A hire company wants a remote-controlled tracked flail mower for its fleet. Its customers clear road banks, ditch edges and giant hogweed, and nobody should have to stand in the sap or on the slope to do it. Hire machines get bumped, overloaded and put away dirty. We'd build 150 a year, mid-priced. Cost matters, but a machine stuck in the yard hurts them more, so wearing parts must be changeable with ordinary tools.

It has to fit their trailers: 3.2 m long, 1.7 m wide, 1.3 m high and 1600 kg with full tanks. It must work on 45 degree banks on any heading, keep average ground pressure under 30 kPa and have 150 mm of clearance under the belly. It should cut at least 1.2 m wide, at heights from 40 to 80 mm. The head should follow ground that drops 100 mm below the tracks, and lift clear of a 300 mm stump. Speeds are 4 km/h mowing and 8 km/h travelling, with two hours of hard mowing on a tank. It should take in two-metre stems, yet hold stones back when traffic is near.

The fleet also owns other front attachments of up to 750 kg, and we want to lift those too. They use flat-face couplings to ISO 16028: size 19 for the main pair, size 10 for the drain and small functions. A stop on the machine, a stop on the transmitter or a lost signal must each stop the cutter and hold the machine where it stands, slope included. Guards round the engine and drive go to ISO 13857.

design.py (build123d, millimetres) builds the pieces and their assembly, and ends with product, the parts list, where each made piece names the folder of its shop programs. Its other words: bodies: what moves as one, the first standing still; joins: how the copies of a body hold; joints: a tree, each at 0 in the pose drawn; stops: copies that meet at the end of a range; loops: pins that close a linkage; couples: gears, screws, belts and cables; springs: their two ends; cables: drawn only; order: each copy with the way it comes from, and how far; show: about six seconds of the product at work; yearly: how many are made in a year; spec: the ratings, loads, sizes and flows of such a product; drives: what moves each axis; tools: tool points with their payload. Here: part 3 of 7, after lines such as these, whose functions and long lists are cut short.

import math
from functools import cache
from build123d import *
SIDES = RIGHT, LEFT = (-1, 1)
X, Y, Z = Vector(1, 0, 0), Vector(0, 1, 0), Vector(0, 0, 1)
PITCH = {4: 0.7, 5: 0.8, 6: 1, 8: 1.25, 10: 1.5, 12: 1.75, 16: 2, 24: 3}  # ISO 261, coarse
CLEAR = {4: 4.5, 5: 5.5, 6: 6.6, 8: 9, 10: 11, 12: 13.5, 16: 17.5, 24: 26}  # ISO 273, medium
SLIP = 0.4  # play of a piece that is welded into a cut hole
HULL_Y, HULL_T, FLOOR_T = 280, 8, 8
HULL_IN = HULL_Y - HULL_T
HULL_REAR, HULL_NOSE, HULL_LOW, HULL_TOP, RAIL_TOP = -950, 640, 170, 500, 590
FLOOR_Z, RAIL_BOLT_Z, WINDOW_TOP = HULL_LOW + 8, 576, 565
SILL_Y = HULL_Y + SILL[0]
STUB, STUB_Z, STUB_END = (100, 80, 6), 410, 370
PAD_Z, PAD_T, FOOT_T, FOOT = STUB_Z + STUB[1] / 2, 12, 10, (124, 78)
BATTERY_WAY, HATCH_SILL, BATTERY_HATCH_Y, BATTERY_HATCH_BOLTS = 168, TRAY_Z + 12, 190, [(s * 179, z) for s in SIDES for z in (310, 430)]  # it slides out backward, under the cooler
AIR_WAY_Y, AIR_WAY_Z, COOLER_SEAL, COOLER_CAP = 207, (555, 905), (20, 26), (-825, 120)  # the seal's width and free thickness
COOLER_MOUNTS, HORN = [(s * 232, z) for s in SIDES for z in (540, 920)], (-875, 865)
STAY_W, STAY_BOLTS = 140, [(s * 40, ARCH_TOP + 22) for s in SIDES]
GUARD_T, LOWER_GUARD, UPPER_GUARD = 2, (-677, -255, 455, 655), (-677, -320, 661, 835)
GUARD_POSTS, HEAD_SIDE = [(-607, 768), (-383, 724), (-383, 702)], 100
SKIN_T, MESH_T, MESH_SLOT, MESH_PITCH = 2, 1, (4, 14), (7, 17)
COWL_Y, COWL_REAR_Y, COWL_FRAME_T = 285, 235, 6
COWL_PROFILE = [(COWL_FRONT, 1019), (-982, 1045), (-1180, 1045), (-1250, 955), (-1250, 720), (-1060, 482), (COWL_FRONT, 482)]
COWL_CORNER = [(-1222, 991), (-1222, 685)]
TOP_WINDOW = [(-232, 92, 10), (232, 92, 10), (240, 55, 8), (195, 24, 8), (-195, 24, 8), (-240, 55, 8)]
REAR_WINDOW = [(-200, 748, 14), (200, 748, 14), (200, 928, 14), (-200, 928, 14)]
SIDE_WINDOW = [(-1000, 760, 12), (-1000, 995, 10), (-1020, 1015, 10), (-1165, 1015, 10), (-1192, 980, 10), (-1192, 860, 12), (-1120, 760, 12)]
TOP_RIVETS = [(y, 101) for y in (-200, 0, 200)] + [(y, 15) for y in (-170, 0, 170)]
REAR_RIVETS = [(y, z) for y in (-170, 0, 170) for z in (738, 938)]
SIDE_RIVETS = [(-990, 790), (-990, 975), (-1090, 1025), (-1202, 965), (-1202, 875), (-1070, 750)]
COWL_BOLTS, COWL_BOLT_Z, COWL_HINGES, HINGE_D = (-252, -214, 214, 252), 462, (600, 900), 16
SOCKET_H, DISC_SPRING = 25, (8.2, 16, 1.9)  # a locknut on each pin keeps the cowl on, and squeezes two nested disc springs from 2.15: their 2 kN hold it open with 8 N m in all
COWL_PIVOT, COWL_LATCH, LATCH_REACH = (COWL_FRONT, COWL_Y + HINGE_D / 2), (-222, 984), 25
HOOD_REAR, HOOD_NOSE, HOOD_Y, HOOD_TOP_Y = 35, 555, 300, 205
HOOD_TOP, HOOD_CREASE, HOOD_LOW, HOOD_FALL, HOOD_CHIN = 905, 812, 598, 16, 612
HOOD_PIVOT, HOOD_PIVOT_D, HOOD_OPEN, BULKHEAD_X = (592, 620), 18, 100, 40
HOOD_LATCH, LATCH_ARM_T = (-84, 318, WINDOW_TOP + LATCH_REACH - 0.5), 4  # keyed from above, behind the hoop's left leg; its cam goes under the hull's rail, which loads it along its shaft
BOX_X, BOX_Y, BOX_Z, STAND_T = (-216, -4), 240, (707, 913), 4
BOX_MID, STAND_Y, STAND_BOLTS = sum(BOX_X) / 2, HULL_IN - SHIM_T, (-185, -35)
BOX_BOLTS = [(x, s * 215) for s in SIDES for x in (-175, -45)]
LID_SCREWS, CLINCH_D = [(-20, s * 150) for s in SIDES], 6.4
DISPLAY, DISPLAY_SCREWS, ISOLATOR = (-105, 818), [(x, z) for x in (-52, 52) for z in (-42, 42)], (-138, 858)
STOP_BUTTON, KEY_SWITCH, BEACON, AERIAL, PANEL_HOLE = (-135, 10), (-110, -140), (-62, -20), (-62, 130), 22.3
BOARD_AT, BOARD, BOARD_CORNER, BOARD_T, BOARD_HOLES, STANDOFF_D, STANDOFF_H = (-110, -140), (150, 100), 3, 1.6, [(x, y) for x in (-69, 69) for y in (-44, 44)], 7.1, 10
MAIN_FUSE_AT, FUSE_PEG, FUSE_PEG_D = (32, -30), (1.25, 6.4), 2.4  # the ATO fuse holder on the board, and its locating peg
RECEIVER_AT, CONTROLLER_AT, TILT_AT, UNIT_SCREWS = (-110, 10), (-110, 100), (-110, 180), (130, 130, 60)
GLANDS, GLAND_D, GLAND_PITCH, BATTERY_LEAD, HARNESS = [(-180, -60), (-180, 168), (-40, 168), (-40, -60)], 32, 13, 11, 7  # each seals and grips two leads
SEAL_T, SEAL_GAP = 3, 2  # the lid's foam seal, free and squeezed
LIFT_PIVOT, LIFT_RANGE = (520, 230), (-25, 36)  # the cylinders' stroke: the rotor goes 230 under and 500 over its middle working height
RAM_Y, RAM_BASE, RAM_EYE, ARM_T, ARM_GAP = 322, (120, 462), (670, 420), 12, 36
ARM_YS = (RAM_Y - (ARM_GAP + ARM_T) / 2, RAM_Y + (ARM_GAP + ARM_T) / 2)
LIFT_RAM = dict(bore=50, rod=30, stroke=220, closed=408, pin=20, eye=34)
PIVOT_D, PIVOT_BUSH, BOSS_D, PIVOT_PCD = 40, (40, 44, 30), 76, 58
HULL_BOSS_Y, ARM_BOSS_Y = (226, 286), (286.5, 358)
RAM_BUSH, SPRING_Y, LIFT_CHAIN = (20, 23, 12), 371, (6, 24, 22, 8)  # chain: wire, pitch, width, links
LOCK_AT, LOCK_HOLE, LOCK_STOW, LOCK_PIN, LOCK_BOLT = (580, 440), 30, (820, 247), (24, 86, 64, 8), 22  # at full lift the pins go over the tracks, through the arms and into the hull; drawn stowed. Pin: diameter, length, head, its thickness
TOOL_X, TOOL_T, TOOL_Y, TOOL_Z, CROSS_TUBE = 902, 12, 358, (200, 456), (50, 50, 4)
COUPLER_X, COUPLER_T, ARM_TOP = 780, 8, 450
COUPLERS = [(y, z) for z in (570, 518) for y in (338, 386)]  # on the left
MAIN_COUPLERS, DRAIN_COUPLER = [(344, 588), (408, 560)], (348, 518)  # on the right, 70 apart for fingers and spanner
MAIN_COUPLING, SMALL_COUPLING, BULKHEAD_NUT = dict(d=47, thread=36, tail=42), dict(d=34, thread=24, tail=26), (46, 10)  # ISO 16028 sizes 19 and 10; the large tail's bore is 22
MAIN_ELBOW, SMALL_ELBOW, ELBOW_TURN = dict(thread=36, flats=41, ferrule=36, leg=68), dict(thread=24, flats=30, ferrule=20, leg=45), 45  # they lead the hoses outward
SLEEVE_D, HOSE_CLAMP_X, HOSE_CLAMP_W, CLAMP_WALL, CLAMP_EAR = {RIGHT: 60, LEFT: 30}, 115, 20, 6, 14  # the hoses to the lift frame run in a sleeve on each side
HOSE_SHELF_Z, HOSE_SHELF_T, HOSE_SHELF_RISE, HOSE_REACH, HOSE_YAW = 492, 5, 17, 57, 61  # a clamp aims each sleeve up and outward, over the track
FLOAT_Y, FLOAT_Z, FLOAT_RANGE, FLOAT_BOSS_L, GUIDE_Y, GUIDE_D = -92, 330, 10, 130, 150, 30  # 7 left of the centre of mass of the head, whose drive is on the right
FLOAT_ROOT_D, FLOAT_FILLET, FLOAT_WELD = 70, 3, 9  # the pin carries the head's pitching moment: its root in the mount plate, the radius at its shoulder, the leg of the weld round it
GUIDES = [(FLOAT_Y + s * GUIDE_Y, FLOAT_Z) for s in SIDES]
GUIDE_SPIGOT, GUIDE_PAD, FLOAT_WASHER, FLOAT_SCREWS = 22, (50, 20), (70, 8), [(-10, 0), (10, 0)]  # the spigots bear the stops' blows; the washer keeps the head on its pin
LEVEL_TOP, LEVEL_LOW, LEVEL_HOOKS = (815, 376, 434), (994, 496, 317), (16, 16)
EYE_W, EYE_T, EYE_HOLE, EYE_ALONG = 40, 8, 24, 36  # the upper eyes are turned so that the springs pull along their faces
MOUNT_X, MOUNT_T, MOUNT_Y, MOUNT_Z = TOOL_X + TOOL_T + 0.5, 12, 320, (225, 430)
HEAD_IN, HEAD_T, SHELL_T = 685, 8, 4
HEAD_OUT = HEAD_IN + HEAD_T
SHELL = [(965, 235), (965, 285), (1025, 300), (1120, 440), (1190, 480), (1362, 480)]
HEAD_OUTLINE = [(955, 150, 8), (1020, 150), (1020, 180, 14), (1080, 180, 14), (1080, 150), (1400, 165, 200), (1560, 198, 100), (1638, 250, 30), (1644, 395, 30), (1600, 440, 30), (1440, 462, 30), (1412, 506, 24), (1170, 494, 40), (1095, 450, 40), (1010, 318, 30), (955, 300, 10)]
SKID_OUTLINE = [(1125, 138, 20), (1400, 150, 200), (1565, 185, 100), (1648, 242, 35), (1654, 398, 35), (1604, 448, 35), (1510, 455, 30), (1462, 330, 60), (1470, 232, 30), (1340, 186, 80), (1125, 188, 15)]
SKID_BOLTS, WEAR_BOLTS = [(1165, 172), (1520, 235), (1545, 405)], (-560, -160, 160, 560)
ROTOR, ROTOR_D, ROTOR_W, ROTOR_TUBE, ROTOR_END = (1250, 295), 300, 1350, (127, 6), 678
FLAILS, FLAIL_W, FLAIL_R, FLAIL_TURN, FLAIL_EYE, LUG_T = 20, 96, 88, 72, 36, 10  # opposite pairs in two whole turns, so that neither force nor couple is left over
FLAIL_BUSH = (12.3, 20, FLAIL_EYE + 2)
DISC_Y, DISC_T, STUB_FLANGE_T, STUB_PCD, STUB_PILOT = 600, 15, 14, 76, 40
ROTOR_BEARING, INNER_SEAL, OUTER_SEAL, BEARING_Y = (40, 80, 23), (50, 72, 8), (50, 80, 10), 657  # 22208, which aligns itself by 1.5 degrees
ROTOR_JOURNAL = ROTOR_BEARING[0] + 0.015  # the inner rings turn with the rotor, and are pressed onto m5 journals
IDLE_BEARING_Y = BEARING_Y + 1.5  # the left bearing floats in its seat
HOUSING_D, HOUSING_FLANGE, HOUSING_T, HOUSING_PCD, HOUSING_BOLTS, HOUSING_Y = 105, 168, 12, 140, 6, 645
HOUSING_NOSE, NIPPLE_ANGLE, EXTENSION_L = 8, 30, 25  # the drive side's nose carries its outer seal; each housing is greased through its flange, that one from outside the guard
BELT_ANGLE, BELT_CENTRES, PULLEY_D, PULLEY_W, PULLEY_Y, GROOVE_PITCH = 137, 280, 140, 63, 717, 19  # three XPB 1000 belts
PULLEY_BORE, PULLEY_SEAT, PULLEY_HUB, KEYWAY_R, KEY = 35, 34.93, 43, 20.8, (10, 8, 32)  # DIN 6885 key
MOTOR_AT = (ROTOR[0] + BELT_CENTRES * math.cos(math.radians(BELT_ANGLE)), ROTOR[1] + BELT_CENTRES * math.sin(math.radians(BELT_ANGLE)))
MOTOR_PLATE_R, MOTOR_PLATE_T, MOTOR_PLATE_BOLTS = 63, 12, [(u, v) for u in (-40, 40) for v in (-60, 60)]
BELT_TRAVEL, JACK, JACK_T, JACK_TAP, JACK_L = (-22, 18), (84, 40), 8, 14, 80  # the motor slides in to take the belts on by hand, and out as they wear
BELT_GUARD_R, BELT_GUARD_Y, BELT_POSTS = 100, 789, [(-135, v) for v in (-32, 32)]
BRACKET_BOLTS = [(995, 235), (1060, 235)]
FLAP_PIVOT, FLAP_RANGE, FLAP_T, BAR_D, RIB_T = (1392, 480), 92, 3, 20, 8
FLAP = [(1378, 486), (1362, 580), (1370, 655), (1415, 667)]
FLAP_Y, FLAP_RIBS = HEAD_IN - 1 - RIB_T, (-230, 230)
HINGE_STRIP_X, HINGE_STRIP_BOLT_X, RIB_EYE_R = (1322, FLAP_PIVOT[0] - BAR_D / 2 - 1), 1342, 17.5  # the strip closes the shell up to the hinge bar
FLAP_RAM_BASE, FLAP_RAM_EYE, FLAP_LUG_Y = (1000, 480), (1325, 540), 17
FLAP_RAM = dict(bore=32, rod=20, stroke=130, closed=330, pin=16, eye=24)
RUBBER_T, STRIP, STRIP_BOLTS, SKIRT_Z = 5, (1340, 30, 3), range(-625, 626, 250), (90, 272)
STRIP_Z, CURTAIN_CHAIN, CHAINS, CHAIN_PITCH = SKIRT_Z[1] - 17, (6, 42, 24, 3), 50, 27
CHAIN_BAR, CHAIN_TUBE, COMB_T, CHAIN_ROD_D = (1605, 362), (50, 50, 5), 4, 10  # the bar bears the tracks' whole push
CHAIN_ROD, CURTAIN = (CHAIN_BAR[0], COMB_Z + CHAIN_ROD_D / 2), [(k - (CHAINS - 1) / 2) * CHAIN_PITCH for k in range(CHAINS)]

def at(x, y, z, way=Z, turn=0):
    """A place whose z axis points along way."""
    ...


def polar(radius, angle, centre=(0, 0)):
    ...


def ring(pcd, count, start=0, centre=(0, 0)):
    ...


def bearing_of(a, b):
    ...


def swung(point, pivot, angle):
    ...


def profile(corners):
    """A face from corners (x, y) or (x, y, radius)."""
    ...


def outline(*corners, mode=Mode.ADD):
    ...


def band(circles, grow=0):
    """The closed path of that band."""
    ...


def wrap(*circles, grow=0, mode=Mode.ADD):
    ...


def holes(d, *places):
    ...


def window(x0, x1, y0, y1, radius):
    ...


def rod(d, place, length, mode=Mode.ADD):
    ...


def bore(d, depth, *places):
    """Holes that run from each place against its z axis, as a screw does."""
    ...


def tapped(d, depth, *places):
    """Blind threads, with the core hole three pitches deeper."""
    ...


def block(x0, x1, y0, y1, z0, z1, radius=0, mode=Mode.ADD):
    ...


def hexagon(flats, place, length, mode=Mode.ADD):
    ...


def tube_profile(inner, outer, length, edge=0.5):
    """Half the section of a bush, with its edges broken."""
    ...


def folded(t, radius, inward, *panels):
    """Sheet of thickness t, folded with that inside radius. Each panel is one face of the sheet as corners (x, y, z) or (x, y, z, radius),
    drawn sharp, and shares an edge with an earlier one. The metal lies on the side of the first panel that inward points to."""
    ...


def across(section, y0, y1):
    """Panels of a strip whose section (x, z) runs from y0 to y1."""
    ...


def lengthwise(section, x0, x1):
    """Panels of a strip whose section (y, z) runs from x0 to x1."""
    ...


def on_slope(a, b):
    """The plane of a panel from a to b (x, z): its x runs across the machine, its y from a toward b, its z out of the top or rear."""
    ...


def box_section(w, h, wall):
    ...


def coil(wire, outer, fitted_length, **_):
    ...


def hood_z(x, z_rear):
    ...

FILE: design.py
def make_exhaust_guard():
    rear, front, low, top = UPPER_GUARD
    y = -SILL_Y - GUARD_T
    with BuildPart() as guard:
        add(folded(GUARD_T, 3, Y, *lengthwise([(y, low), (y, top), (y + 30, top)], rear, front)))
        with BuildSketch(Plane.XZ.offset(-y)):
            with Locations((-505, 760)):
                with GridLocations(30, 1, 6, 1):
                    SlotOverall(96, 13, rotation=90)
        extrude(amount=-GUARD_T, mode=Mode.SUBTRACT)
        bore(CLEAR[8], GUARD_T, *[at(x, y, z, -Y) for x, z in GUARD_POSTS])
    return guard.part


def post(length, *ends):
    with BuildPart() as bar:
        rod(20, Pos(), length)
        chamfer(bar.edges().filter_by(GeomType.CIRCLE), 0.5)
        tapped(8, 18, at(0, 0, length), *ends)
    return bar.part


def make_guard_post():
    return post(SILL_Y - HEAD_SIDE, at(0, 0, 0, -Z))


def make_cowl_frame():
    top = COWL_PROFILE[0][1]
    with BuildPart() as frame:
        with BuildSketch(Plane.YZ):
            outline((-COWL_Y, 440, 10), (COWL_Y, 440, 10), (COWL_Y, top, 6), (-COWL_Y, top, 6))
            window(-AIR_WAY_Y, AIR_WAY_Y, *AIR_WAY_Z, 25)
            window(-BATTERY_HATCH_Y - 2, BATTERY_HATCH_Y + 2, 420, HULL_TOP + 6, 8)
            holes(CLEAR[8], *[(y, COWL_BOLT_Z) for y in COWL_BOLTS])
            holes(6, *STAY_BOLTS)
            holes(CLEAR[8], *COOLER_MOUNTS)
            holes(PANEL_HOLE, COWL_LATCH)
        extrude(amount=COWL_FRAME_T)
    return frame.part


COWL_SLANT = on_slope(COWL_PROFILE[3], COWL_PROFILE[2])
COWL_BACK = Plane((COWL_PROFILE[3][0], 0, 0), -Y, -X)


def make_cowl_back():
    lip, front, top, upper, lower, foot, toe = COWL_PROFILE
    wide, narrow = COWL_Y - SKIN_T, COWL_REAR_Y - 4.5
    slant = lambda edge, corner, end: [(edge[0], -narrow, edge[1]), (edge[0], narrow, edge[1]), (corner[0], wide, corner[1]), (end[0], wide, end[1]), (end[0], -wide, end[1]), (corner[0], -wide, corner[1])]
    toward = lambda edge, end: polar(30 / math.cos(math.radians(bearing_of(edge, end))), bearing_of(edge, end), edge)
    with BuildPart() as back:
        add(folded(SKIN_T, 3, X, *across([upper, lower], 1.5 - COWL_REAR_Y, COWL_REAR_Y - 1.5), slant(upper, toward(upper, top), top), *across([top, front, (lip[0] - 2, lip[1] + 2)], -wide, wide),
                   slant(lower, toward(lower, foot), foot), *across([foot, toe], -wide, wide)))
        for plane, opening, rivets in ((COWL_SLANT, TOP_WINDOW, TOP_RIVETS), (COWL_BACK, REAR_WINDOW, REAR_RIVETS)):
            with BuildSketch(plane):
                outline(*opening)
                with Locations(*rivets):
                    Circle(2.1)
            extrude(amount=-SKIN_T, mode=Mode.SUBTRACT)
    return back.part


def make_right_cowl_side():
    lip, front, top, upper, lower, foot, toe = COWL_PROFILE
    with BuildPart() as panel:
        add(folded(SKIN_T, 3, Y, [(x, -COWL_Y, z) for x, z in (lip, front, top, *COWL_CORNER, foot, toe)], [*[(x, -COWL_Y, z) for x, z in COWL_CORNER], *[(x, -COWL_REAR_Y, z) for x, z in (lower, upper)]]))
        with BuildSketch(Plane.XZ.offset(COWL_Y)):
            outline(*SIDE_WINDOW)
            with Locations(*SIDE_RIVETS):
                Circle(2.1)
        extrude(amount=-SKIN_T, mode=Mode.SUBTRACT)
    return panel.part


def make_left_cowl_side():
    right = make_right_cowl_side()
    with BuildPart() as panel:
        add(right)
        mirror(about=Plane.XZ, mode=Mode.REPLACE)
    return panel.part


def mesh(opening, rivets):
    field = profile(opening)
    box, (w, h) = field.bounding_box(), MESH_SLOT
    middle, counts = box.center(), (int(box.size.X / MESH_PITCH[0]), int(box.size.Y / MESH_PITCH[1]))
    spots = [middle + Vector((i - (counts[0] - 1) / 2) * MESH_PITCH[0], (j - (counts[1] - 1) / 2) * MESH_PITCH[1]) for i in range(counts[0]) for j in range(counts[1])]
    slots = [Wire.make_polygon([p + Vector(u * w / 2, v * h / 2) for u, v in ((-1, -1), (-1, 1), (1, 1), (1, -1))]) for p in spots if field.is_inside(p)]
    with BuildPart() as panel:
        extrude(Face(field.outer_wire().offset_2d(17), slots + [Wire.make_circle(2.1, Plane((*p, 0))) for p in rivets]), MESH_T, dir=Z)
    return panel.part


def make_top_mesh():
    return mesh(TOP_WINDOW, TOP_RIVETS)


def make_rear_mesh():
    return mesh(REAR_WINDOW, REAR_RIVETS)


def make_side_mesh():
    return mesh(SIDE_WINDOW, SIDE_RIVETS)


def make_hinge_pin_half():
    with BuildPart() as half:
        with BuildSketch(Plane.XZ):
            outline((0, -40), (HINGE_D / 2, -40, 6), (HINGE_D / 2, 0), (4.5, 0), (4.5, SOCKET_H - 2), (4, SOCKET_H - 2), (4, SOCKET_H + 13), (3.3, SOCKET_H + 14), (0, SOCKET_H + 14))
        revolve(axis=Axis.Z)
    return half.part


def make_hinge_socket_half():
    with BuildPart() as half:
        with BuildSketch(Plane.XZ):
            tube_profile(9.2, HINGE_D, SOCKET_H, 0.3)
        revolve(axis=Axis.Z)
    return half.part


def make_latch_body():
    with BuildPart() as body:
        with BuildSketch(Plane.XZ):
            outline((6.05, -20), (11, -20), (11, 0), (14.5, 0), (13, 4), (6.05, 4))
        revolve(axis=Axis.Z)
    return body.part


def make_latch_cam():
    with BuildPart() as cam:
        rod(12, at(0, 0, -LATCH_REACH), LATCH_REACH + 3)
        block(-3, 3, -3, 3, -4, 3, mode=Mode.SUBTRACT)  # socket for the key
        with BuildSketch(Plane.XY.offset(-LATCH_REACH)):
            outline((-8.7, -8.7, 8), (45, -8.7, 3), (45, 8.7, 3), (-8.7, 8.7, 8))
        extrude(amount=-4)
    return cam.part


def make_panel_nut():
    with BuildPart() as nut:
        hexagon(27, Pos(), 5)
        bore(22, 5, at(0, 0, 5))
    return nut.part


def make_hood():
    top = lambda x, y: (x, y, hood_z(x, HOOD_TOP))
    crease = lambda x, y: (x, y, hood_z(x, HOOD_CREASE))
    shoulder = lambda s: [top(HOOD_REAR, s * HOOD_TOP_Y), top(HOOD_NOSE, s * HOOD_TOP_Y), crease(HOOD_CHIN, s * HOOD_Y), crease(HOOD_REAR, s * HOOD_Y)]
    notch = [(454, HOOD_LOW, 6), (450, 660, 15), (415, 678, 15), (250, HOOD_LOW, 20)]  # for the hoses on the left
    flank = lambda s: [crease(HOOD_REAR, s * HOOD_Y), crease(HOOD_CHIN, s * HOOD_Y), (HOOD_CHIN + 18, s * HOOD_Y, HOOD_LOW, 5), *[(x, HOOD_Y, z, r) for x, z, r in notch if s == LEFT], (HOOD_REAR, s * HOOD_Y, HOOD_LOW, 5)]
    with BuildPart() as hood:
        add(folded(SKIN_T, 3, -Z, [top(HOOD_REAR, -HOOD_TOP_Y), top(HOOD_NOSE, -HOOD_TOP_Y), top(HOOD_NOSE, HOOD_TOP_Y), top(HOOD_REAR, HOOD_TOP_Y)], shoulder(RIGHT), shoulder(LEFT), flank(RIGHT), flank(LEFT),
                   [top(HOOD_NOSE, 4 - HOOD_TOP_Y), top(HOOD_NOSE, HOOD_TOP_Y - 4), crease(HOOD_CHIN, HOOD_Y - 4), crease(HOOD_CHIN, 4 - HOOD_Y)]))
        bore(HOOD_PIVOT_D + 0.4, SKIN_T, *[at(HOOD_PIVOT[0], s * HOOD_Y, HOOD_PIVOT[1], Y * s) for s in SIDES])
    return hood.part


def make_hood_bulkhead():
    top, crease, y = hood_z(BULKHEAD_X + 3, HOOD_TOP) - 2.2, hood_z(BULKHEAD_X + 3, HOOD_CREASE) - 0.9, HOOD_Y - SKIN_T
    half = [(HOOD_TOP_Y - 1, top, 4), (y, crease, 4), (y, HOOD_LOW + 2), (HULL_Y + 6, RAIL_TOP), (HULL_IN - 4, RAIL_TOP), (HULL_IN - 4, WINDOW_TOP + 3, 8), (212, WINDOW_TOP + 3, 8), (212, 800, 20), (165, 850, 20)]
    with BuildPart() as bulkhead:
        with BuildSketch(Plane.YZ):
            outline(*half, *[(-c[0], *c[1:]) for c in half[::-1]])
        extrude(amount=3)
    return bulkhead.part


def make_latch_arm():
    (x, y, z), inner, low = HOOD_LATCH, HULL_Y + 10, HOOD_LATCH[2] - LATCH_ARM_T
    rear, top = x - 22, low + 45
    with BuildPart() as arm:
        add(folded(LATCH_ARM_T, 4, Z, [(rear, inner, low), (BULKHEAD_X, inner, low), (BULKHEAD_X, y - 2, low, 4), (x + 20, y - 2, low, 4), (x + 20, y + 18, low, 14), (rear, y + 18, low, 14)],
                   [(rear, inner, low), (BULKHEAD_X, inner, low), (BULKHEAD_X, inner, top), (rear, inner, top - 16, 8)]))
        bore(PANEL_HOLE, LATCH_ARM_T, at(*HOOD_LATCH))
    return arm.part


def make_hood_pivot():
    inner, r = HOOD_Y - SKIN_T - HULL_Y - 0.5, HOOD_PIVOT_D / 2
    with BuildPart() as bush:
        with BuildSketch(Plane.XZ):
            outline((4.25, 0), (r - 0.5, 0), (r, 0.5), (r, inner + 3), (r + 4, inner + 3), (r + 4, inner + 4), (r + 3.5, inner + 4.5), (4.25, inner + 4.5))
        revolve(axis=Axis.Z)
    return bush.part


# ---------------------------------------------------------------- electric box

def unit_screws(centre, span):
    return [(centre[0] + s * span / 2, centre[1]) for s in SIDES]


UNIT_HOLES = [p for centre, span in zip((RECEIVER_AT, CONTROLLER_AT, TILT_AT), UNIT_SCREWS) for p in unit_screws(centre, span)]
STANDOFFS = [(BOARD_AT[0] + x, BOARD_AT[1] + y) for x, y in BOARD_HOLES]
BOX_FLOOR, LID_TOP, BOX_SHOULDER = BOX_Z[0] + SKIN_T, BOX_Z[1] + SEAL_GAP + SKIN_T, 30


def make_box_stand():
    rear, front = BOX_X[0] + 8, BOX_X[1] - 8
    with BuildPart() as stand:
        add(folded(STAND_T, 5, Y, *lengthwise([(-STAND_Y, 560), (-STAND_Y, BOX_Z[0]), (STAND_Y, BOX_Z[0]), (STAND_Y, 560)], rear, front)))
        with BuildSketch(Plane.XZ):
            with Locations((BOX_MID, 642)):
                RectangleRounded(120, 72, 8)
        extrude(amount=HULL_Y, both=True, mode=Mode.SUBTRACT)
        with BuildSketch(Plane((BOX_MID, 0, BOX_Z[0]))):
            RectangleRounded(182, 392, 8)
        extrude(amount=-STAND_T, mode=Mode.SUBTRACT)
        bore(CLEAR[8], STAND_T, *[at(x, s * STAND_Y, RAIL_BOLT_Z, Y * s) for s in SIDES for x in STAND_BOLTS])
        bore(CLEAR[6], STAND_T, *[at(x, y, BOX_Z[0]) for x, y in BOX_BOLTS])
    return stand.part


def make_box_body():
    (rear, front), (low, top) = BOX_X, BOX_Z
    wall = lambda y: [(rear, y, low), (front, y, low), (front, y, top), (rear + BOX_SHOULDER, y, top, 4), (rear, y, top - BOX_SHOULDER)]
    with BuildPart() as body:
        add(folded(SKIN_T, 2, Z, [(rear, -BOX_Y, low), (front, -BOX_Y, low), (front, BOX_Y, low), (rear, BOX_Y, low)], wall(-BOX_Y), wall(BOX_Y)))
        for d, places in ((CLEAR[6], BOX_BOLTS), (CLINCH_D, UNIT_HOLES), (STANDOFF_D, STANDOFFS), (GLAND_D + 0.3, GLANDS)):
            bore(d, SKIN_T, *[at(x, y, BOX_FLOOR) for x, y in places])
        bore(PANEL_HOLE, SKIN_T, at(ISOLATOR[0], -BOX_Y, ISOLATOR[1], -Y))
        bore(CLEAR[4], SKIN_T, *[at(DISPLAY[0] + x, BOX_Y, DISPLAY[1] + z, Y) for x, z in DISPLAY_SCREWS])
        with BuildSketch(Plane.XZ.offset(-BOX_Y)):
            with Locations(DISPLAY):
                RectangleRounded(92, 70, 4)
        extrude(amount=SKIN_T, mode=Mode.SUBTRACT)
    return body.part


def box_end(x, section):
    y = BOX_Y - SKIN_T
    return [[(x, -y, BOX_FLOOR, 2), (x, y, BOX_FLOOR, 2), (x, y, section[0][1]), (x, -y, section[0][1])], *across(section, -y, y)]


def make_box_front():
    x, top = BOX_X[1], BOX_Z[1]
    with BuildPart() as wall:
        add(folded(SKIN_T, 2, -X, *box_end(x, [(x, top), (x - 28, top)])))
        bore(CLINCH_D, SKIN_T, *[at(*p, top) for p in LID_SCREWS])
    return wall.part


LID_SLOPE = on_slope((BOX_X[0], BOX_Z[1] - BOX_SHOULDER), (BOX_X[0] + BOX_SHOULDER, BOX_Z[1]))
SLOPE_SCREWS = [LID_SLOPE.location * Pos(y, 20) for _, y in LID_SCREWS]


def make_box_back():
    x, top = BOX_X[0], BOX_Z[1] - BOX_SHOULDER
    with BuildPart() as wall:
        add(folded(SKIN_T, 2, X, *box_end(x, [(x, top), (x + 24, top + 24)])))
        bore(CLINCH_D, SKIN_T, *SLOPE_SCREWS)
    return wall.part


def lid_section(rise, eave):
    """The box's top and shoulder, lifted off them by rise and lengthened by the eave."""
    (rear, front), top, out = BOX_X, BOX_Z[1], rise / math.sqrt(2)
    return [(front + eave, top + rise), (rear + BOX_SHOULDER - rise * math.tan(math.pi / 8), top + rise), (rear - eave - out, top - BOX_SHOULDER - eave + out)]


LID_HOLES = [at(*p, LID_TOP) for p in LID_SCREWS] + [p * Pos(0, 0, SEAL_GAP + SKIN_T) for p in SLOPE_SCREWS]


def make_box_lid():
    with BuildPart() as lid:
        add(folded(SKIN_T, 4 + SEAL_GAP, Z, *across(lid_section(SEAL_GAP, 4), -BOX_Y - 8, BOX_Y + 8)))
        bore(PANEL_HOLE, SKIN_T, *[at(*p, LID_TOP) for p in (STOP_BUTTON, KEY_SWITCH, BEACON, AERIAL)])
        bore(CLEAR[5], SKIN_T, *LID_HOLES)
    return lid.part


def make_lid_seal():
    """Drawn free: the box's rim sinks into it."""
    with BuildPart() as seal:
        add(folded(SEAL_T, 4 + SEAL_GAP - SEAL_T, Z, *across(lid_section(SEAL_GAP - SEAL_T, 0), -BOX_Y - 5, BOX_Y + 5)))
        block(BOX_X[0] + 23, BOX_X[1] - 27, 7 - BOX_Y, BOX_Y - 7, BOX_Z[1] - BOX_SHOULDER, LID_TOP, mode=Mode.SUBTRACT)
        bore(CLEAR[5] + 1, SKIN_T + SEAL_T, *LID_HOLES)
    return seal.part


def make_gland(lead):
    """Its shoulder lies on z = 0, and its insert has two holes along x."""
    with BuildPart() as gland:
        with BuildSketch(Plane.XZ):
            outline((0, -11), (GLAND_D / 2, -11), (GLAND_D / 2, 0), (18, 0), (18, 22, 6), (0, 22))
        revolve(axis=Axis.Z)
        hexagon(36.5, Rot(0, 0, 30), 14)
        bore(lead, 33, *[at(s * GLAND_PITCH / 2, 0, 22) for s in SIDES])
    return gland.part


def make_gland_nut():
    with BuildPart() as nut:
        hexagon(38, Rot(0, 0, 30), 6)
        bore(GLAND_D, 6, at(0, 0, 6))
    return nut.part


def panel_part(*head):
    """A part for a 22 mm panel hole, with its contacts in the threaded body."""
    with BuildPart() as part:
        with BuildSketch(Plane.XZ):
            outline((0, -42), (10, -42), (10, -14), (11, -13), (11, 0), *head)
        revolve(axis=Axis.Z)
    return part.part


def make_stop_button():
    return panel_part((17, 0), (17, 14), (12, 16), (12, 22), (34, 22), (35, 38, 6), (16, 52, 30), (0, 52))

def make_key_switch():
    return panel_part((15, 0), (14, 12), (7, 13), (7, 26, 2), (0, 26))


def make_warning_lamp():
    return panel_part((24, 0), (24, 22), (21, 24), (20, 70, 14), (0, 70))


def make_isolator():
    return panel_part((27, 0), (27, 8, 3), (13, 10), (11, 24, 3), (0, 24))


def make_display():
    with BuildPart() as display:
        block(-62, 62, -50, 50, 0, 14, 3)
        block(-44, 44, -33, 33, -22, 1)
        block(-48, 48, -30, 34, 12.5, 15, mode=Mode.SUBTRACT)
        bore(4, 9, *[at(x, y, 0, -Z) for x, y in DISPLAY_SCREWS])
    return display.part


def sealed_unit(span, width, height, socket_l):
    """A potted case with two feet and a keyed socket on top."""
    with BuildPart() as unit:
        block(-span / 2 + 12, span / 2 - 12, -width / 2, width / 2, 0, height, 3)
        block(-span / 2 - 8, span / 2 + 8, -12, 12, 0, 4)
        block(-socket_l / 2, socket_l / 2, -10, 10, height - 1, height + 16)
        block(2 - socket_l / 2, socket_l / 2 - 2, -8, 6, height + 4, height + 16, mode=Mode.SUBTRACT)
        bore(CLEAR[5], 4, *[at(x, y, 4) for x, y in unit_screws((0, 0), span)])
    return unit.part


def make_radio_receiver():
    return sealed_unit(UNIT_SCREWS[0], 80, 55, 52)


def make_valve_controller():
    return sealed_unit(UNIT_SCREWS[1], 80, 38, 68)


def make_tilt_sensor():
    return sealed_unit(UNIT_SCREWS[2], 42, 22, 24)


def make_relay_board():
    with BuildPart() as board:
        with BuildSketch():
            RectangleRounded(*BOARD, BOARD_CORNER)
            holes(4.3, *BOARD_HOLES)
            holes(FUSE_PEG_D, (MAIN_FUSE_AT[0] + FUSE_PEG[0], MAIN_FUSE_AT[1] + FUSE_PEG[1]))
        extrude(amount=BOARD_T)
    return board.part


def make_standoff():
    with BuildPart() as standoff:
        rod(STANDOFF_D, Pos(), STANDOFF_H)
        bore(4, STANDOFF_H, at(0, 0, STANDOFF_H))
    return standoff.part


def make_clinch_nut():
    with BuildPart() as nut:
        with BuildSketch(Plane.XZ):
            outline((2.5, -0.9), (CLINCH_D / 2, -0.9), (CLINCH_D / 2, 0), (4.35, 0), (4.35, 2), (2.5, 2))
        revolve(axis=Axis.Z)
    return nut.part


def make_grommet(hole, way, t):
    r, lip = hole / 2, 2.5
    with BuildPart() as grommet:
        with BuildSketch(Plane.XZ):
            outline((way / 2, -lip), (r + lip, -lip), (r + lip, 0), (r, 0), (r, t), (r + lip, t), (r + lip, t + lip), (way / 2, t + lip))
        revolve(axis=Axis.Z)
    return grommet.part


# ---------------------------------------------------------------- lift

RAM_PIN_R = LIFT_RAM["pin"] / 2 - 0.02


def make_hull_boss():
    length = HULL_BOSS_Y[1] - HULL_BOSS_Y[0]
    with BuildPart() as boss:
        with BuildSketch(Plane.XZ):
            tube_profile(PIVOT_D, BOSS_D, length, 1)
        revolve(axis=Axis.Z)
        tapped(8, 18, *[at(x, y, 0, -Z) for x, y in ring(PIVOT_PCD, 2)])
    return boss.part


def make_boss_saddle():
    """Ties the inner end of a hull boss to the floor."""
    (x, z), floor = LIFT_PIVOT, FLOOR_Z + FLOOR_T
    with BuildPart() as saddle:
        with BuildSketch(Plane.XZ):
            outline((x - 75, floor), (x + 35, floor), (x + 55, z - 15, 10), (x + 55, z, 4), (x - 55, z, 4))
            holes(BOSS_D + SLIP, LIFT_PIVOT)
        extrude(amount=ARM_T / 2, both=True)
    return saddle.part


def boss(length):
    with BuildPart() as tube:
        with BuildSketch(Plane.XZ):
            tube_profile(PIVOT_BUSH[1], BOSS_D, length, 1)
        revolve(axis=Axis.Z)
    return tube.part


def make_arm_boss():
    return boss(ARM_BOSS_Y[1] - ARM_BOSS_Y[0])


def make_float_boss():
    return boss(FLOAT_BOSS_L)


def make_lift_pin():
    r, end = PIVOT_D / 2 - 0.03, ARM_BOSS_Y[1] - HULL_BOSS_Y[0] + 2
    with BuildPart() as pin:
        with BuildSketch(Plane.XZ):
            outline((0, -10), (BOSS_D / 2 - 1, -10), (BOSS_D / 2, -9), (BOSS_D / 2, 0), (r, 0), (r, end - 2), (r - 1, end), (0, end))
        revolve(axis=Axis.Z)
        bore(CLEAR[8], 10, *[at(x, y, 0) for x, y in ring(PIVOT_PCD, 2)])
    return pin.part


def make_ram_lug():
    x, z = STUB[0] / 2, PAD_Z - 7
    with BuildPart() as lug:
        with BuildSketch(Plane.XZ):
            outline((x, STUB_Z - 32), (x + 25, STUB_Z - 32, 10), polar(28, -40, RAM_BASE), polar(28, 170, RAM_BASE), (x + 22, z, 8), (x, z))
            with Locations(RAM_BASE):
                Circle(28)
            holes(RAM_BUSH[1], RAM_BASE)
        extrude(amount=ARM_T / 2, both=True)
    return lug.part


def make_lift_arm():
    with BuildPart() as arm:
        with BuildSketch(Plane.XZ):
            wrap((*LIFT_PIVOT, 54), (TOOL_X - 60, 250, 40), (*RAM_EYE, 32))
            outline((690, 300), (TOOL_X - 80, 208), (TOOL_X, 208), (TOOL_X, ARM_TOP), (COUPLER_X - 15, ARM_TOP, 10), (735, 412, 15), (690, 412))
            outline((700, 285, 15), (830, 285, 15), (830, 385, 15), (745, 372, 15), mode=Mode.SUBTRACT)
            holes(BOSS_D + SLIP, LIFT_PIVOT)
            holes(RAM_BUSH[1], RAM_EYE)
            locks = [swung(LOCK_AT, LIFT_PIVOT, -LIFT_RANGE[1]), LOCK_STOW]
            holes(LOCK_PIN[0] + 1, *locks)
            holes(8, *[(x - LOCK_BOLT, z) for x, z in locks])
        extrude(amount=ARM_T / 2, both=True)
    return arm.part


def make_arm_lock_pin():
    """Its head lies on the outer arm plate, where one bolt keeps it in either place."""
    d, length, head, t = LOCK_PIN
    with BuildPart() as pin:
        with BuildSketch(Plane.XZ):
            outline((0, -length), (d / 2 - 2, -length), (d / 2, 2 - length), (d / 2, 0), (head / 2, 0), (head / 2, t - 1), (head / 2 - 1, t), (0, t))
        revolve(axis=Axis.Z)
        bore(CLEAR[8], t, at(-LOCK_BOLT, 0, t))
    return pin.part


def make_cross_tube():
    with BuildPart() as tube:
        with BuildSketch(Plane.XZ):
            box_section(*CROSS_TUBE)
        extrude(amount=ARM_YS[0] - ARM_T / 2, both=True)
    return tube.part


def make_tool_plate():
    with BuildPart() as plate:
        with BuildSketch(Plane.YZ):
            with Locations((0, sum(TOOL_Z) / 2)):
                RectangleRounded(2 * TOOL_Y, TOOL_Z[1] - TOOL_Z[0], 6)
            holes(BOSS_D + SLIP, (FLOAT_Y, FLOAT_Z))
            for middle in (0, 180):  # their ends stop the float
                SlotArc(Edge.make_three_point_arc(*[polar(GUIDE_Y, middle + k * (FLOAT_RANGE - 0.1), (FLOAT_Y, FLOAT_Z)) for k in (-1, 0, 1)]), GUIDE_D + 0.6, mode=Mode.SUBTRACT)
        extrude(amount=TOOL_T)
    return plate.part


def make_coupler_plate():
    inner = ARM_YS[0] - ARM_T / 2
    with BuildPart() as plate:
        with BuildSketch(Plane.YZ):
            outline((inner, ARM_TOP), (ARM_YS[1] + 14, ARM_TOP), (412, 490, 12), (412, 596, 16), (314, 596, 16), (314, 480, 10), (inner, ARM_TOP + 12, 4))
            holes(24, *COUPLERS)  # M24 x 1.5
        extrude(amount=COUPLER_T / 2, both=True)
    return plate.part


def make_main_coupler_plate():
    inner = ARM_YS[0] - ARM_T / 2
    with BuildPart() as plate:
        with BuildSketch(Plane.YZ):
            outline((inner, ARM_TOP), (ARM_YS[1] + 14, ARM_TOP), (440, 535, 16), (440, 585, 16), (375, 620, 16), (314, 620, 16), (314, 480, 10), (inner, ARM_TOP + 12, 4))
            holes(MAIN_COUPLING["thread"] + 0.5, *MAIN_COUPLERS)
            holes(SMALL_COUPLING["thread"], DRAIN_COUPLER)  # M24 x 1.5
        extrude(amount=COUPLER_T / 2, both=True)
    return plate.part


def make_quick_coupling(d, thread, tail):
    """A flat-face quick coupling, ISO 16028, plugged in, with the ferrule of the tool's hose."""
    with BuildPart() as coupler:
        with BuildSketch(Plane.XZ):
            r = d / 2
            outline((0, -tail), (thread / 2 - 1, -tail), (thread / 2, 1 - tail), (thread / 2, 0), (r - 4, 0), (r - 4, 18), (r, 18), (r, 34), (r - 2, 36), (r - 2, 44), (r, 46), (r, 62), (r - 5, 66), (r - 5, 98), (r - 8, 100),
                    (r - 8, 112), (r - 5, 112), (r - 5, 145), (0, 145))
        revolve(axis=Axis.Z)
        for z in (0, 78):
            hexagon(thread + 6, Pos(0, 0, z), 16)
    return coupler.part


def make_bulkhead_nut():
    flats, height = BULKHEAD_NUT
    with BuildPart() as nut:
        hexagon(flats, Pos(), height)
        bore(MAIN_COUPLING["thread"], height, at(0, 0, height))
    return nut.part


ELBOW_NUT, ELBOW_GRIP = 20, 16


def elbow_mouth(thread, leg, **_):
    """Where the hose leaves an elbow that stands on the end of a coupling's tail and bends toward +x."""
    return Pos(0, 0, thread / 2 + 2) * Rot(0, ELBOW_TURN, 0) * Pos(0, 0, leg)


def make_hose_elbow(thread, flats, ferrule, leg):
    mouth = elbow_mouth(thread, leg)
    with BuildPart() as fitting:
        with BuildLine(Plane.XZ):
            FilletPolyline((0, 0), (0, thread / 2 + 2), (mouth.position.X, mouth.position.Z), radius=0.8 * thread)
        with BuildSketch():
            Circle(0.35 * ferrule)
        sweep()
        rod(ferrule, mouth * Pos(0, 0, -0.7 * leg), 0.7 * leg)
        hexagon(flats, Pos(0, 0, -ELBOW_GRIP), ELBOW_NUT)
        bore(thread, ELBOW_GRIP, at(0, 0, -ELBOW_GRIP, -Z))
    return fitting.part


def hose_seat(side):
    """On the bracket's shelf, under the clamp; x runs along the hoses."""
    y, z = polar(HOSE_REACH, HOSE_SHELF_RISE, (HULL_Y, HOSE_SHELF_Z))
    return Pos(HOSE_CLAMP_X, side * y, z) * Rot(side * HOSE_SHELF_RISE, 0, 0) * Rot(0, 0, side * HOSE_YAW)


def clamp_ears(d):
    return [Pos(0, s * (d / 2 + CLAMP_EAR)) for s in SIDES]


def hose_bracket(side):
    rear, front = FOOT[0] / 2 + 4, HOSE_CLAMP_X + 49
    spot = lambda x, out, *radius: (x, side * (HULL_Y + out), HOSE_SHELF_Z + out * math.tan(math.radians(HOSE_SHELF_RISE)), *radius)
    low = [(x, side * HULL_Y, HOSE_SHELF_Z - 34, 5) for x in (front, rear)]
    with BuildPart() as bracket:
        add(folded(HOSE_SHELF_T, 5, -Z, [spot(rear, 0), spot(front, 0), spot(front, 48, 10), spot(HOSE_CLAMP_X - 15, 87, 10), spot(rear, 87, 10)], [spot(rear, 0), spot(front, 0), *low]))
        bore(6, HOSE_SHELF_T, *[hose_seat(side) * ear for ear in clamp_ears(SLEEVE_D[side])])
        bore(22, HOSE_SHELF_T, Pos(spot(RAM_BASE[0] + 2, RAM_Y - HULL_Y)) * Rot(side * HOSE_SHELF_RISE, 0, 0))  # way to the cylinder's cross bolt
    return bracket.part


def make_right_hose_bracket():
    return hose_bracket(RIGHT)


def make_left_hose_bracket():
    return hose_bracket(LEFT)


def make_hose_clamp(d):
    r = d / 2 + CLAMP_WALL
    with BuildPart() as clamp:
        with BuildSketch():
            SlotCenterToCenter(d + 2 * CLAMP_EAR, HOSE_CLAMP_W, rotation=90)
            holes(CLEAR[6], *clamp_ears(d))
        extrude(amount=4)
        with BuildSketch(Plane.YZ):
            outline((-r, 0), (r, 0), (r, 2 * r, r - 1), (-r, 2 * r, r - 1))
            holes(d, (0, r))
        extrude(amount=HOSE_CLAMP_W / 2 - 1, both=True)
    return clamp.part


def ram_pin(*outer_end):
    """From the middle of the eye."""
    inner = -ARM_GAP / 2 - ARM_T - 2
    with BuildPart() as pin:
        with BuildSketch(Plane.XZ):
            outline((0, inner), (RAM_PIN_R - 1, inner), (RAM_PIN_R, inner + 1), *outer_end, (0, outer_end[-1][1]))
        revolve(axis=Axis.Z)
        bore(CLEAR[6], 2 * RAM_PIN_R, at(0, RAM_PIN_R, 0, Y))
    return pin.part


def make_ram_base_pin():
    r, groove = RAM_PIN_R, SPRING_Y - RAM_Y  # the relief spring hooks into the groove
    return ram_pin((r, groove - 3), (5, groove - 3), (5, groove + 3), (r, groove + 3), (r, groove + 8), (r - 1, groove + 9))


def make_ram_eye_pin():
    end = SPRING_Y - RAM_Y - LIFT_CHAIN[0] / 2
    blank = ram_pin((RAM_PIN_R, end - 1), (RAM_PIN_R - 1, end))
    with BuildPart() as pin:
        add(blank)
        tapped(8, 16, at(0, 0, end))  # for the relief chain's bolt
    return pin.part


RAM_L, RAM_SLOPE = math.dist(RAM_BASE, RAM_EYE), bearing_of(RAM_BASE, RAM_EYE)
CHAIN_END = RAM_L + 4.6 - LIFT_CHAIN[3] * (LIFT_CHAIN[1] - 0.2) - LIFT_CHAIN[0] - 2
RELIEF_SPRING = dict(wire=3.5, outer=32, active_coils=44, free_length=205, fitted_length=round(CHAIN_END - 10, 1))
LEVEL_L = round(math.dist(LEVEL_TOP, LEVEL_LOW) - sum(LEVEL_HOOKS), 1)
# The right spring is nearer to the float pin, and so the stronger. Their moments and the weight's cancel when the head is level, and they give 22 N m a degree.
LEVEL_SPRING = dict(wire=5.5, outer=35, active_coils=25, free_length=185, fitted_length=LEVEL_L)
LEFT_LEVEL_SPRING = dict(wire=4.5, outer=35, active_coils=27, free_length=172, fitted_length=LEVEL_L)


def make_spring_eye():
    """It stands on z = 0, its hole runs along y."""
    with BuildPart() as eye:
        with BuildSketch(Plane.XZ):
            outline((-EYE_W / 2, 0), (EYE_W / 2, 0), (10, EYE_HOLE + 13, 11), (-10, EYE_HOLE + 13, 11))
            holes(10, (0, EYE_HOLE))
        extrude(amount=EYE_T / 2, both=True)
    return eye.part


def make_relief_spring():
    return coil(**RELIEF_SPRING)


def make_levelling_spring():
    return coil(**LEVEL_SPRING)


def make_left_levelling_spring():
    return coil(**LEFT_LEVEL_SPRING)


def make_float_guide():
    reach, hole, spigot = TOOL_T + 1, CLEAR[12] / 2, GUIDE_SPIGOT / 2 - 0.02
    with BuildPart() as guide:
        with BuildSketch(Plane.XZ):
            outline((hole, 1 - MOUNT_T), (spigot - 1, 1 - MOUNT_T), (spigot, 2 - MOUNT_T), (spigot, 0), (GUIDE_D / 2, 0), (GUIDE_D / 2, reach), (28, reach), (28, reach + 9), (27, reach + 10), (hole, reach + 10))
        revolve(axis=Axis.Z)
    return guide.part


def make_guide_pad():
    with BuildPart() as pad:
        with BuildSketch():
            Circle(GUIDE_PAD[0] / 2)
            holes(12, (0, 0))
        extrude(amount=GUIDE_PAD[1])
    return pad.part


FLOAT_PIN_L = FLOAT_BOSS_L + 1


def make_float_pin():
    r, root = PIVOT_D / 2 - 0.03, FLOAT_ROOT_D / 2
    with BuildPart() as pin:
        with BuildSketch(Plane.XZ):
            outline((0, -MOUNT_T - 12), (root - 1, -MOUNT_T - 12), (root, -MOUNT_T - 11), (root, 0), (r, 0, FLOAT_FILLET), (r, FLOAT_PIN_L - 2), (r - 1, FLOAT_PIN_L), (0, FLOAT_PIN_L))
        revolve(axis=Axis.Z)
        tapped(10, 25, *[at(x, y, FLOAT_PIN_L) for x, y in FLOAT_SCREWS])
    return pin.part


def make_float_washer():
    with BuildPart() as washer:
        with BuildSketch():
            Circle(FLOAT_WASHER[0] / 2)
            holes(CLEAR[10], *FLOAT_SCREWS)
        extrude(amount=FLOAT_WASHER[1])
    return washer.part


# ---------------------------------------------------------------- flail head

DRIVE = Pos(MOTOR_AT[0], 0, MOTOR_AT[1]) * Rot(90, 0, 0) * Rot(0, 0, BELT_ANGLE)  # at the motor: x away from the rotor, z to the right
WEAR_SLOPE, FLAP_LIP = on_slope(SHELL[2], SHELL[3]), on_slope(FLAP[2], FLAP[3])
WEAR_HOLES = [WEAR_SLOPE.location * Pos(y, 28) for y in WEAR_BOLTS]
LIP_HOLES = [FLAP_LIP.location * Pos(y, 26) for y in STRIP_BOLTS]
HINGE_STRIP_HOLES = [at(HINGE_STRIP_BOLT_X, y, SHELL[-1][1]) for y in STRIP_BOLTS]
DECK_Y, DECK_Z = 366, MOUNT_Z[1]


def on_drive(u, v):
    point = (DRIVE * Pos(u, v)).position
    return (point.X, point.Z)


def slope_x(z):
    """Where the shell's rear slope passes that height."""
    return SHELL[2][0] + (z - SHELL[2][1]) / math.tan(math.radians(bearing_of(SHELL[2], SHELL[3])))


def make_head_shell():
    with BuildPart() as shell:
        add(folded(SHELL_T, 8, X, *across(SHELL, -HEAD_IN, HEAD_IN)))
        bore(CLEAR[8], SHELL_T, *[at(SHELL[0][0], y, STRIP_Z, -X) for y in STRIP_BOLTS])
        bore(CLEAR[8], SHELL_T, *WEAR_HOLES, *HINGE_STRIP_HOLES)
    return shell.part


def make_hinge_strip():
    (rear, front), half = HINGE_STRIP_X, HEAD_IN - 1
    with BuildPart() as strip:
        with BuildSketch():
            outline((rear, -half, 4), (front, -half), (front, half), (rear, half, 4))
            with Locations(*[(FLAP_PIVOT[0], y) for y in (*FLAP_RIBS, *[s * (FLAP_Y + RIB_T / 2) for s in SIDES])]):
                Rectangle(2 * RIB_EYE_R + 3, RIB_T + 3, mode=Mode.SUBTRACT)
            holes(CLEAR[8], *[(HINGE_STRIP_BOLT_X, y) for y in STRIP_BOLTS])
        extrude(amount=SHELL_T)
    return strip.part


def make_wear_skin():
    with BuildPart() as skin:
        with BuildSketch(WEAR_SLOPE.offset(-SHELL_T)):
            with Locations((0, 84)):
                RectangleRounded(2 * HEAD_IN - 30, 140, 6)
        extrude(amount=-4)
        bore(CLEAR[8], SHELL_T + 4, *WEAR_HOLES)
    return skin.part


def head_side(side):
    with BuildPart() as plate:
        with BuildSketch(Plane.XZ):
            outline(*HEAD_OUTLINE)
            if side == RIGHT:  # the ear that carries the motor
                wrap((*MOTOR_AT, BELT_GUARD_R + 8), (975, 300, 20), (ROTOR[0], ROTOR[1] + 10, BELT_GUARD_R))
                for width, places in ((84, [(0, 0)]), (CLEAR[8], MOTOR_PLATE_BOLTS)):
                    with Locations(*[on_drive(u + sum(BELT_TRAVEL) / 2, v) for u, v in places]):
                        SlotCenterToCenter(BELT_TRAVEL[1] - BELT_TRAVEL[0], width, rotation=BELT_ANGLE, mode=Mode.SUBTRACT)
            else:
                holes(CHAIN_ROD_D + 0.5, CHAIN_ROD)  # the skid covers it
            holes(HOUSING_D + 0.3, ROTOR)
            holes(8, *ring(HOUSING_PCD, HOUSING_BOLTS, 0, ROTOR), *SKID_BOLTS)
            holes(CLEAR[12], *BRACKET_BOLTS)
            holes(CLEAR[10], FLAP_PIVOT)
        extrude(amount=HEAD_T / 2, both=True)
    return plate.part


def make_drive_side_plate():
    return head_side(RIGHT)


def make_idle_side_plate():
    return head_side(LEFT)


def make_skid():
    with BuildPart() as skid:
        with BuildSketch(Plane.XZ):
            outline(*SKID_OUTLINE)
            holes(CLEAR[8], *SKID_BOLTS)
        extrude(amount=HEAD_T / 2, both=True)
    return skid.part


def make_mount_plate():
    with BuildPart() as plate:
        with BuildSketch(Plane.YZ):
            outline((-MOUNT_Y, 290, 15), (-150, MOUNT_Z[0], 30), (150, MOUNT_Z[0], 30), (MOUNT_Y, 290, 15), (MOUNT_Y, DECK_Z + 10, 6), (-MOUNT_Y, DECK_Z + 10, 6))
            holes(FLOAT_ROOT_D + SLIP, (FLOAT_Y, FLOAT_Z))
            holes(GUIDE_SPIGOT, *GUIDES)
            holes(32, *[(y, 405) for y in WEAR_BOLTS[1:3]])  # way to the wear skin's bolts
            holes(26, *[(y, STRIP_Z) for y in STRIP_BOLTS[2:4]])  # and to the curtain's
        extrude(amount=MOUNT_T)
    return plate.part


def make_mount_web():
    rear, top = MOUNT_X + MOUNT_T, DECK_Z - SHELL_T
    with BuildPart() as web:
        with BuildSketch(Plane.XZ):
            outline((rear, SHELL[1][1]), SHELL[1], (*SHELL[2], 9), (slope_x(top), top), (rear, top))
        extrude(amount=3, both=True)
    return web.part


def make_mount_deck():
    rear, front = MOUNT_X + MOUNT_T, slope_x(DECK_Z - SHELL_T)
    with BuildPart() as deck:
        with BuildSketch(Plane.XY.offset(DECK_Z)):
            outline((rear, -MOUNT_Y), (1020, -DECK_Y, 20), (front, -DECK_Y), (front, DECK_Y), (1020, DECK_Y, 20), (rear, MOUNT_Y))
        extrude(amount=-SHELL_T)
    return deck.part


def make_deck_lug():
    x, z = FLAP_RAM_BASE
    with BuildPart() as lug:
        with BuildSketch(Plane.XZ):
            outline((x - 42, DECK_Z), (x + 42, DECK_Z), (x + 14, z + 22, 16), (x - 14, z + 22, 16))
            holes(FLAP_RAM["pin"] + 0.1, FLAP_RAM_BASE)
        extrude(amount=RIB_T / 2, both=True)
    return lug.part


FLAP_PIN_R = FLAP_RAM["pin"] / 2 - 0.02


def make_flap_pin():
    with BuildPart() as pin:
        Cylinder(FLAP_PIN_R, 2 * FLAP_LUG_Y + RIB_T + 6)
        chamfer(pin.edges().filter_by(GeomType.CIRCLE), 1)
        bore(CLEAR[6], 2 * FLAP_PIN_R, at(0, FLAP_PIN_R, 0, Y))
    return pin.part


def round_tube(d, wall, half):
    with BuildPart() as tube:
        with BuildSketch():
            Circle(d / 2)
            holes(d - 2 * wall, (0, 0))
        extrude(amount=half, both=True)
    return tube.part


def make_rotor_tube():
    return round_tube(*ROTOR_TUBE, ROTOR_END)


def make_rotor_disc():
    with BuildPart() as disc:
        with BuildSketch(Plane.XZ):
            tube_profile(STUB_PILOT, ROTOR_TUBE[0] - 2 * ROTOR_TUBE[1] - SLIP, DISC_T, 1)
        revolve(axis=Axis.Z)
        bore(10, DISC_T, *[at(x, y, DISC_T) for x, y in ring(STUB_PCD, 6)])
    return disc.part


def make_flail_lug():
    """About the rotor's axis."""
    with BuildPart() as lug:
        with BuildSketch():
            wrap((FLAIL_R, 0, 19), (50, 24, 8), (50, -24, 8))
            holes(ROTOR_TUBE[0], (0, 0))
            holes(12.4, (FLAIL_R, 0))
        extrude(amount=LUG_T / 2, both=True)
    return lug.part


def make_flail():
    """About its pin; x points away from the rotor, the edge leads toward +y."""
    lead, eye = 34, 18
    edge = math.sqrt((ROTOR_D / 2) ** 2 - lead ** 2) - FLAIL_R
    with BuildPart() as flail:
        with BuildSketch() as side:
            Circle(eye)
            outline((8, -12), (44, -10, 14), (edge + 1, 8, 14), (edge, lead), (edge - 1.5, lead), (46, 12, 10), (36, 3, 10), (8, 8))
            fillet([v for v in side.vertices() if v.X > 0 and abs(v.Y) > 1 and abs(math.hypot(v.X, v.Y) - eye) < 0.01], 4)
            holes(FLAIL_BUSH[1] + 0.8, (0, 0))
        extrude(amount=FLAIL_W / 2, both=True)
        with BuildSketch(Plane.XZ):
            half = [(-20, FLAIL_EYE / 2), (24, FLAIL_EYE / 2, 6), (44, FLAIL_W / 2, 6), (70, FLAIL_W / 2)]
            outline(*half, *[(c[0], -c[1], *c[2:]) for c in half[::-1]])
        extrude(amount=50, both=True, mode=Mode.INTERSECT)
    return flail.part


def make_flail_bush():
    with BuildPart() as bush:
        with BuildSketch(Plane.XZ):
            tube_profile(*FLAIL_BUSH)
        revolve(axis=Axis.Z)
    return bush.part


STUB_Y = DISC_Y + DISC_T
DRIVE_STUB_END, IDLE_STUB_END = PULLEY_Y + PULLEY_HUB - 1, IDLE_BEARING_Y + ROTOR_BEARING[2] - 1
KEY_Y, KEY_FLOOR = PULLEY_Y + PULLEY_HUB / 2, PULLEY_BORE / 2 - 5


def rotor_stub(shoulder, *steps):
    """From the rotor's disc outward: pilot, flange, the seal's land, then (diameter, end) for each seat."""
    pilot, land = STUB_PILOT / 2 - 0.02, INNER_SEAL[0] / 2
    points, start = [(0, -8), (pilot - 1, -8), (pilot, -7), (pilot, 0), (50, 0), (50, STUB_FLANGE_T), (land, STUB_FLANGE_T), (land, shoulder - STUB_Y - 2), (land - 1, shoulder - STUB_Y)], shoulder
    for d, end in steps:
        points += [(d / 2, start - STUB_Y), (d / 2, end - STUB_Y - 1), (d / 2 - 1, end - STUB_Y)]
        start = end
    with BuildPart() as stub:
        with BuildSketch(Plane.XZ):
            outline(*points, (0, start - STUB_Y))
        revolve(axis=Axis.Z)
        tapped(12, 24, at(0, 0, start - STUB_Y))
        bore(CLEAR[10], STUB_FLANGE_T, *[at(x, y, STUB_FLANGE_T) for x, y in ring(STUB_PCD, 6)])
    return stub.part


def keyway(z):
    add(Solid.extrude(Plane((KEY_FLOOR, 0, z), Z, X) * Face(band([(s * (KEY[2] - KEY[0]) / 2, 0, KEY[0] / 2) for s in SIDES])), X * KEY[1]), mode=Mode.SUBTRACT)


def make_drive_stub():
    blank = rotor_stub(BEARING_Y, (ROTOR_JOURNAL, PULLEY_Y - 1), (PULLEY_SEAT, DRIVE_STUB_END))
    with BuildPart() as stub:
        add(blank)
        keyway(KEY_Y - STUB_Y)
    return stub.part


def make_idle_stub():
    return rotor_stub(IDLE_BEARING_Y, (ROTOR_JOURNAL, IDLE_STUB_END))


def make_key():
    with BuildPart() as key:
        with BuildSketch(Plane((KEY_FLOOR, 0, 0), Z, X)):
            SlotOverall(KEY[2], KEY[0])
        extrude(amount=KEY[1])
    return key.part


CIRCLIP_Y, CIRCLIP = BEARING_Y + ROTOR_BEARING[2], (83.5, 2.5)  # DIN 472 groove and ring


def grease_way(side):
    """On the rim of a housing's flange, pointing forward and up."""
    return Rot(0, 0, -side * NIPPLE_ANGLE) * at(HOUSING_FLANGE / 2, 0, HEAD_OUT - HOUSING_Y + HOUSING_T / 2, X)


def housing(side):
    """From its inner end, which reaches into the rotor tube against wrapping."""
    seat, seal, face, clip = ROTOR_BEARING[1] / 2, INNER_SEAL[1] / 2, HEAD_OUT - HOUSING_Y, CIRCLIP_Y - HOUSING_Y
    top = face + HOUSING_T
    end, groove = top + HOUSING_NOSE, clip + CIRCLIP[1] + 0.15
    mouth = [(seat + 0.6, top), (seat, top - 1)] if side == LEFT else [(seat + 10, top), (seat + 10, end - 1), (seat + 9, end), (seat + 0.6, end), (seat, end - 1), (seat, groove), (CIRCLIP[0] / 2, groove), (CIRCLIP[0] / 2, clip), (seat, clip)]
    with BuildPart() as body:
        with BuildSketch(Plane.XZ):
            outline((seal + 0.6, 0), (HOUSING_D / 2 - 2, 0), (HOUSING_D / 2, 2), (HOUSING_D / 2, face), (HOUSING_FLANGE / 2, face), (HOUSING_FLANGE / 2, top - 1), (HOUSING_FLANGE / 2 - 1, top), *mouth,
                    (seat, BEARING_Y - HOUSING_Y), (seal, BEARING_Y - HOUSING_Y), (seal, 1))
        revolve(axis=Axis.Z)
        bore(CLEAR[8], HOUSING_T, *[at(x, y, top) for x, y in ring(HOUSING_PCD, HOUSING_BOLTS)])
        bore(6, 8, grease_way(side))
        bore(6 - PITCH[6], HOUSING_FLANGE / 2 - seal, grease_way(side))
    return body.part


def make_bearing_housing():
    return housing(RIGHT)


def make_idle_housing():
    return housing(LEFT)


GREASE_NIPPLE_D = 6  # thread, major diameter
GREASE_NIPPLE_DEEP = 5.5  # length of the thread
GREASE_NIPPLE_AF = 9  # hexagon, across flats
GREASE_NIPPLE_BODY = 8  # height of the hexagon
GREASE_NIPPLE_ANGLE = 45  # the head's lean from the thread's axis
GREASE_NIPPLE_Z = 4.5  # height at which the head's axis leaves the thread's
GREASE_NIPPLE_OUT = 5.0  # along the head's axis to its foot
GREASE_NIPPLE_HEAD = 6.5  # diameter of the head's bead, which the coupler grips
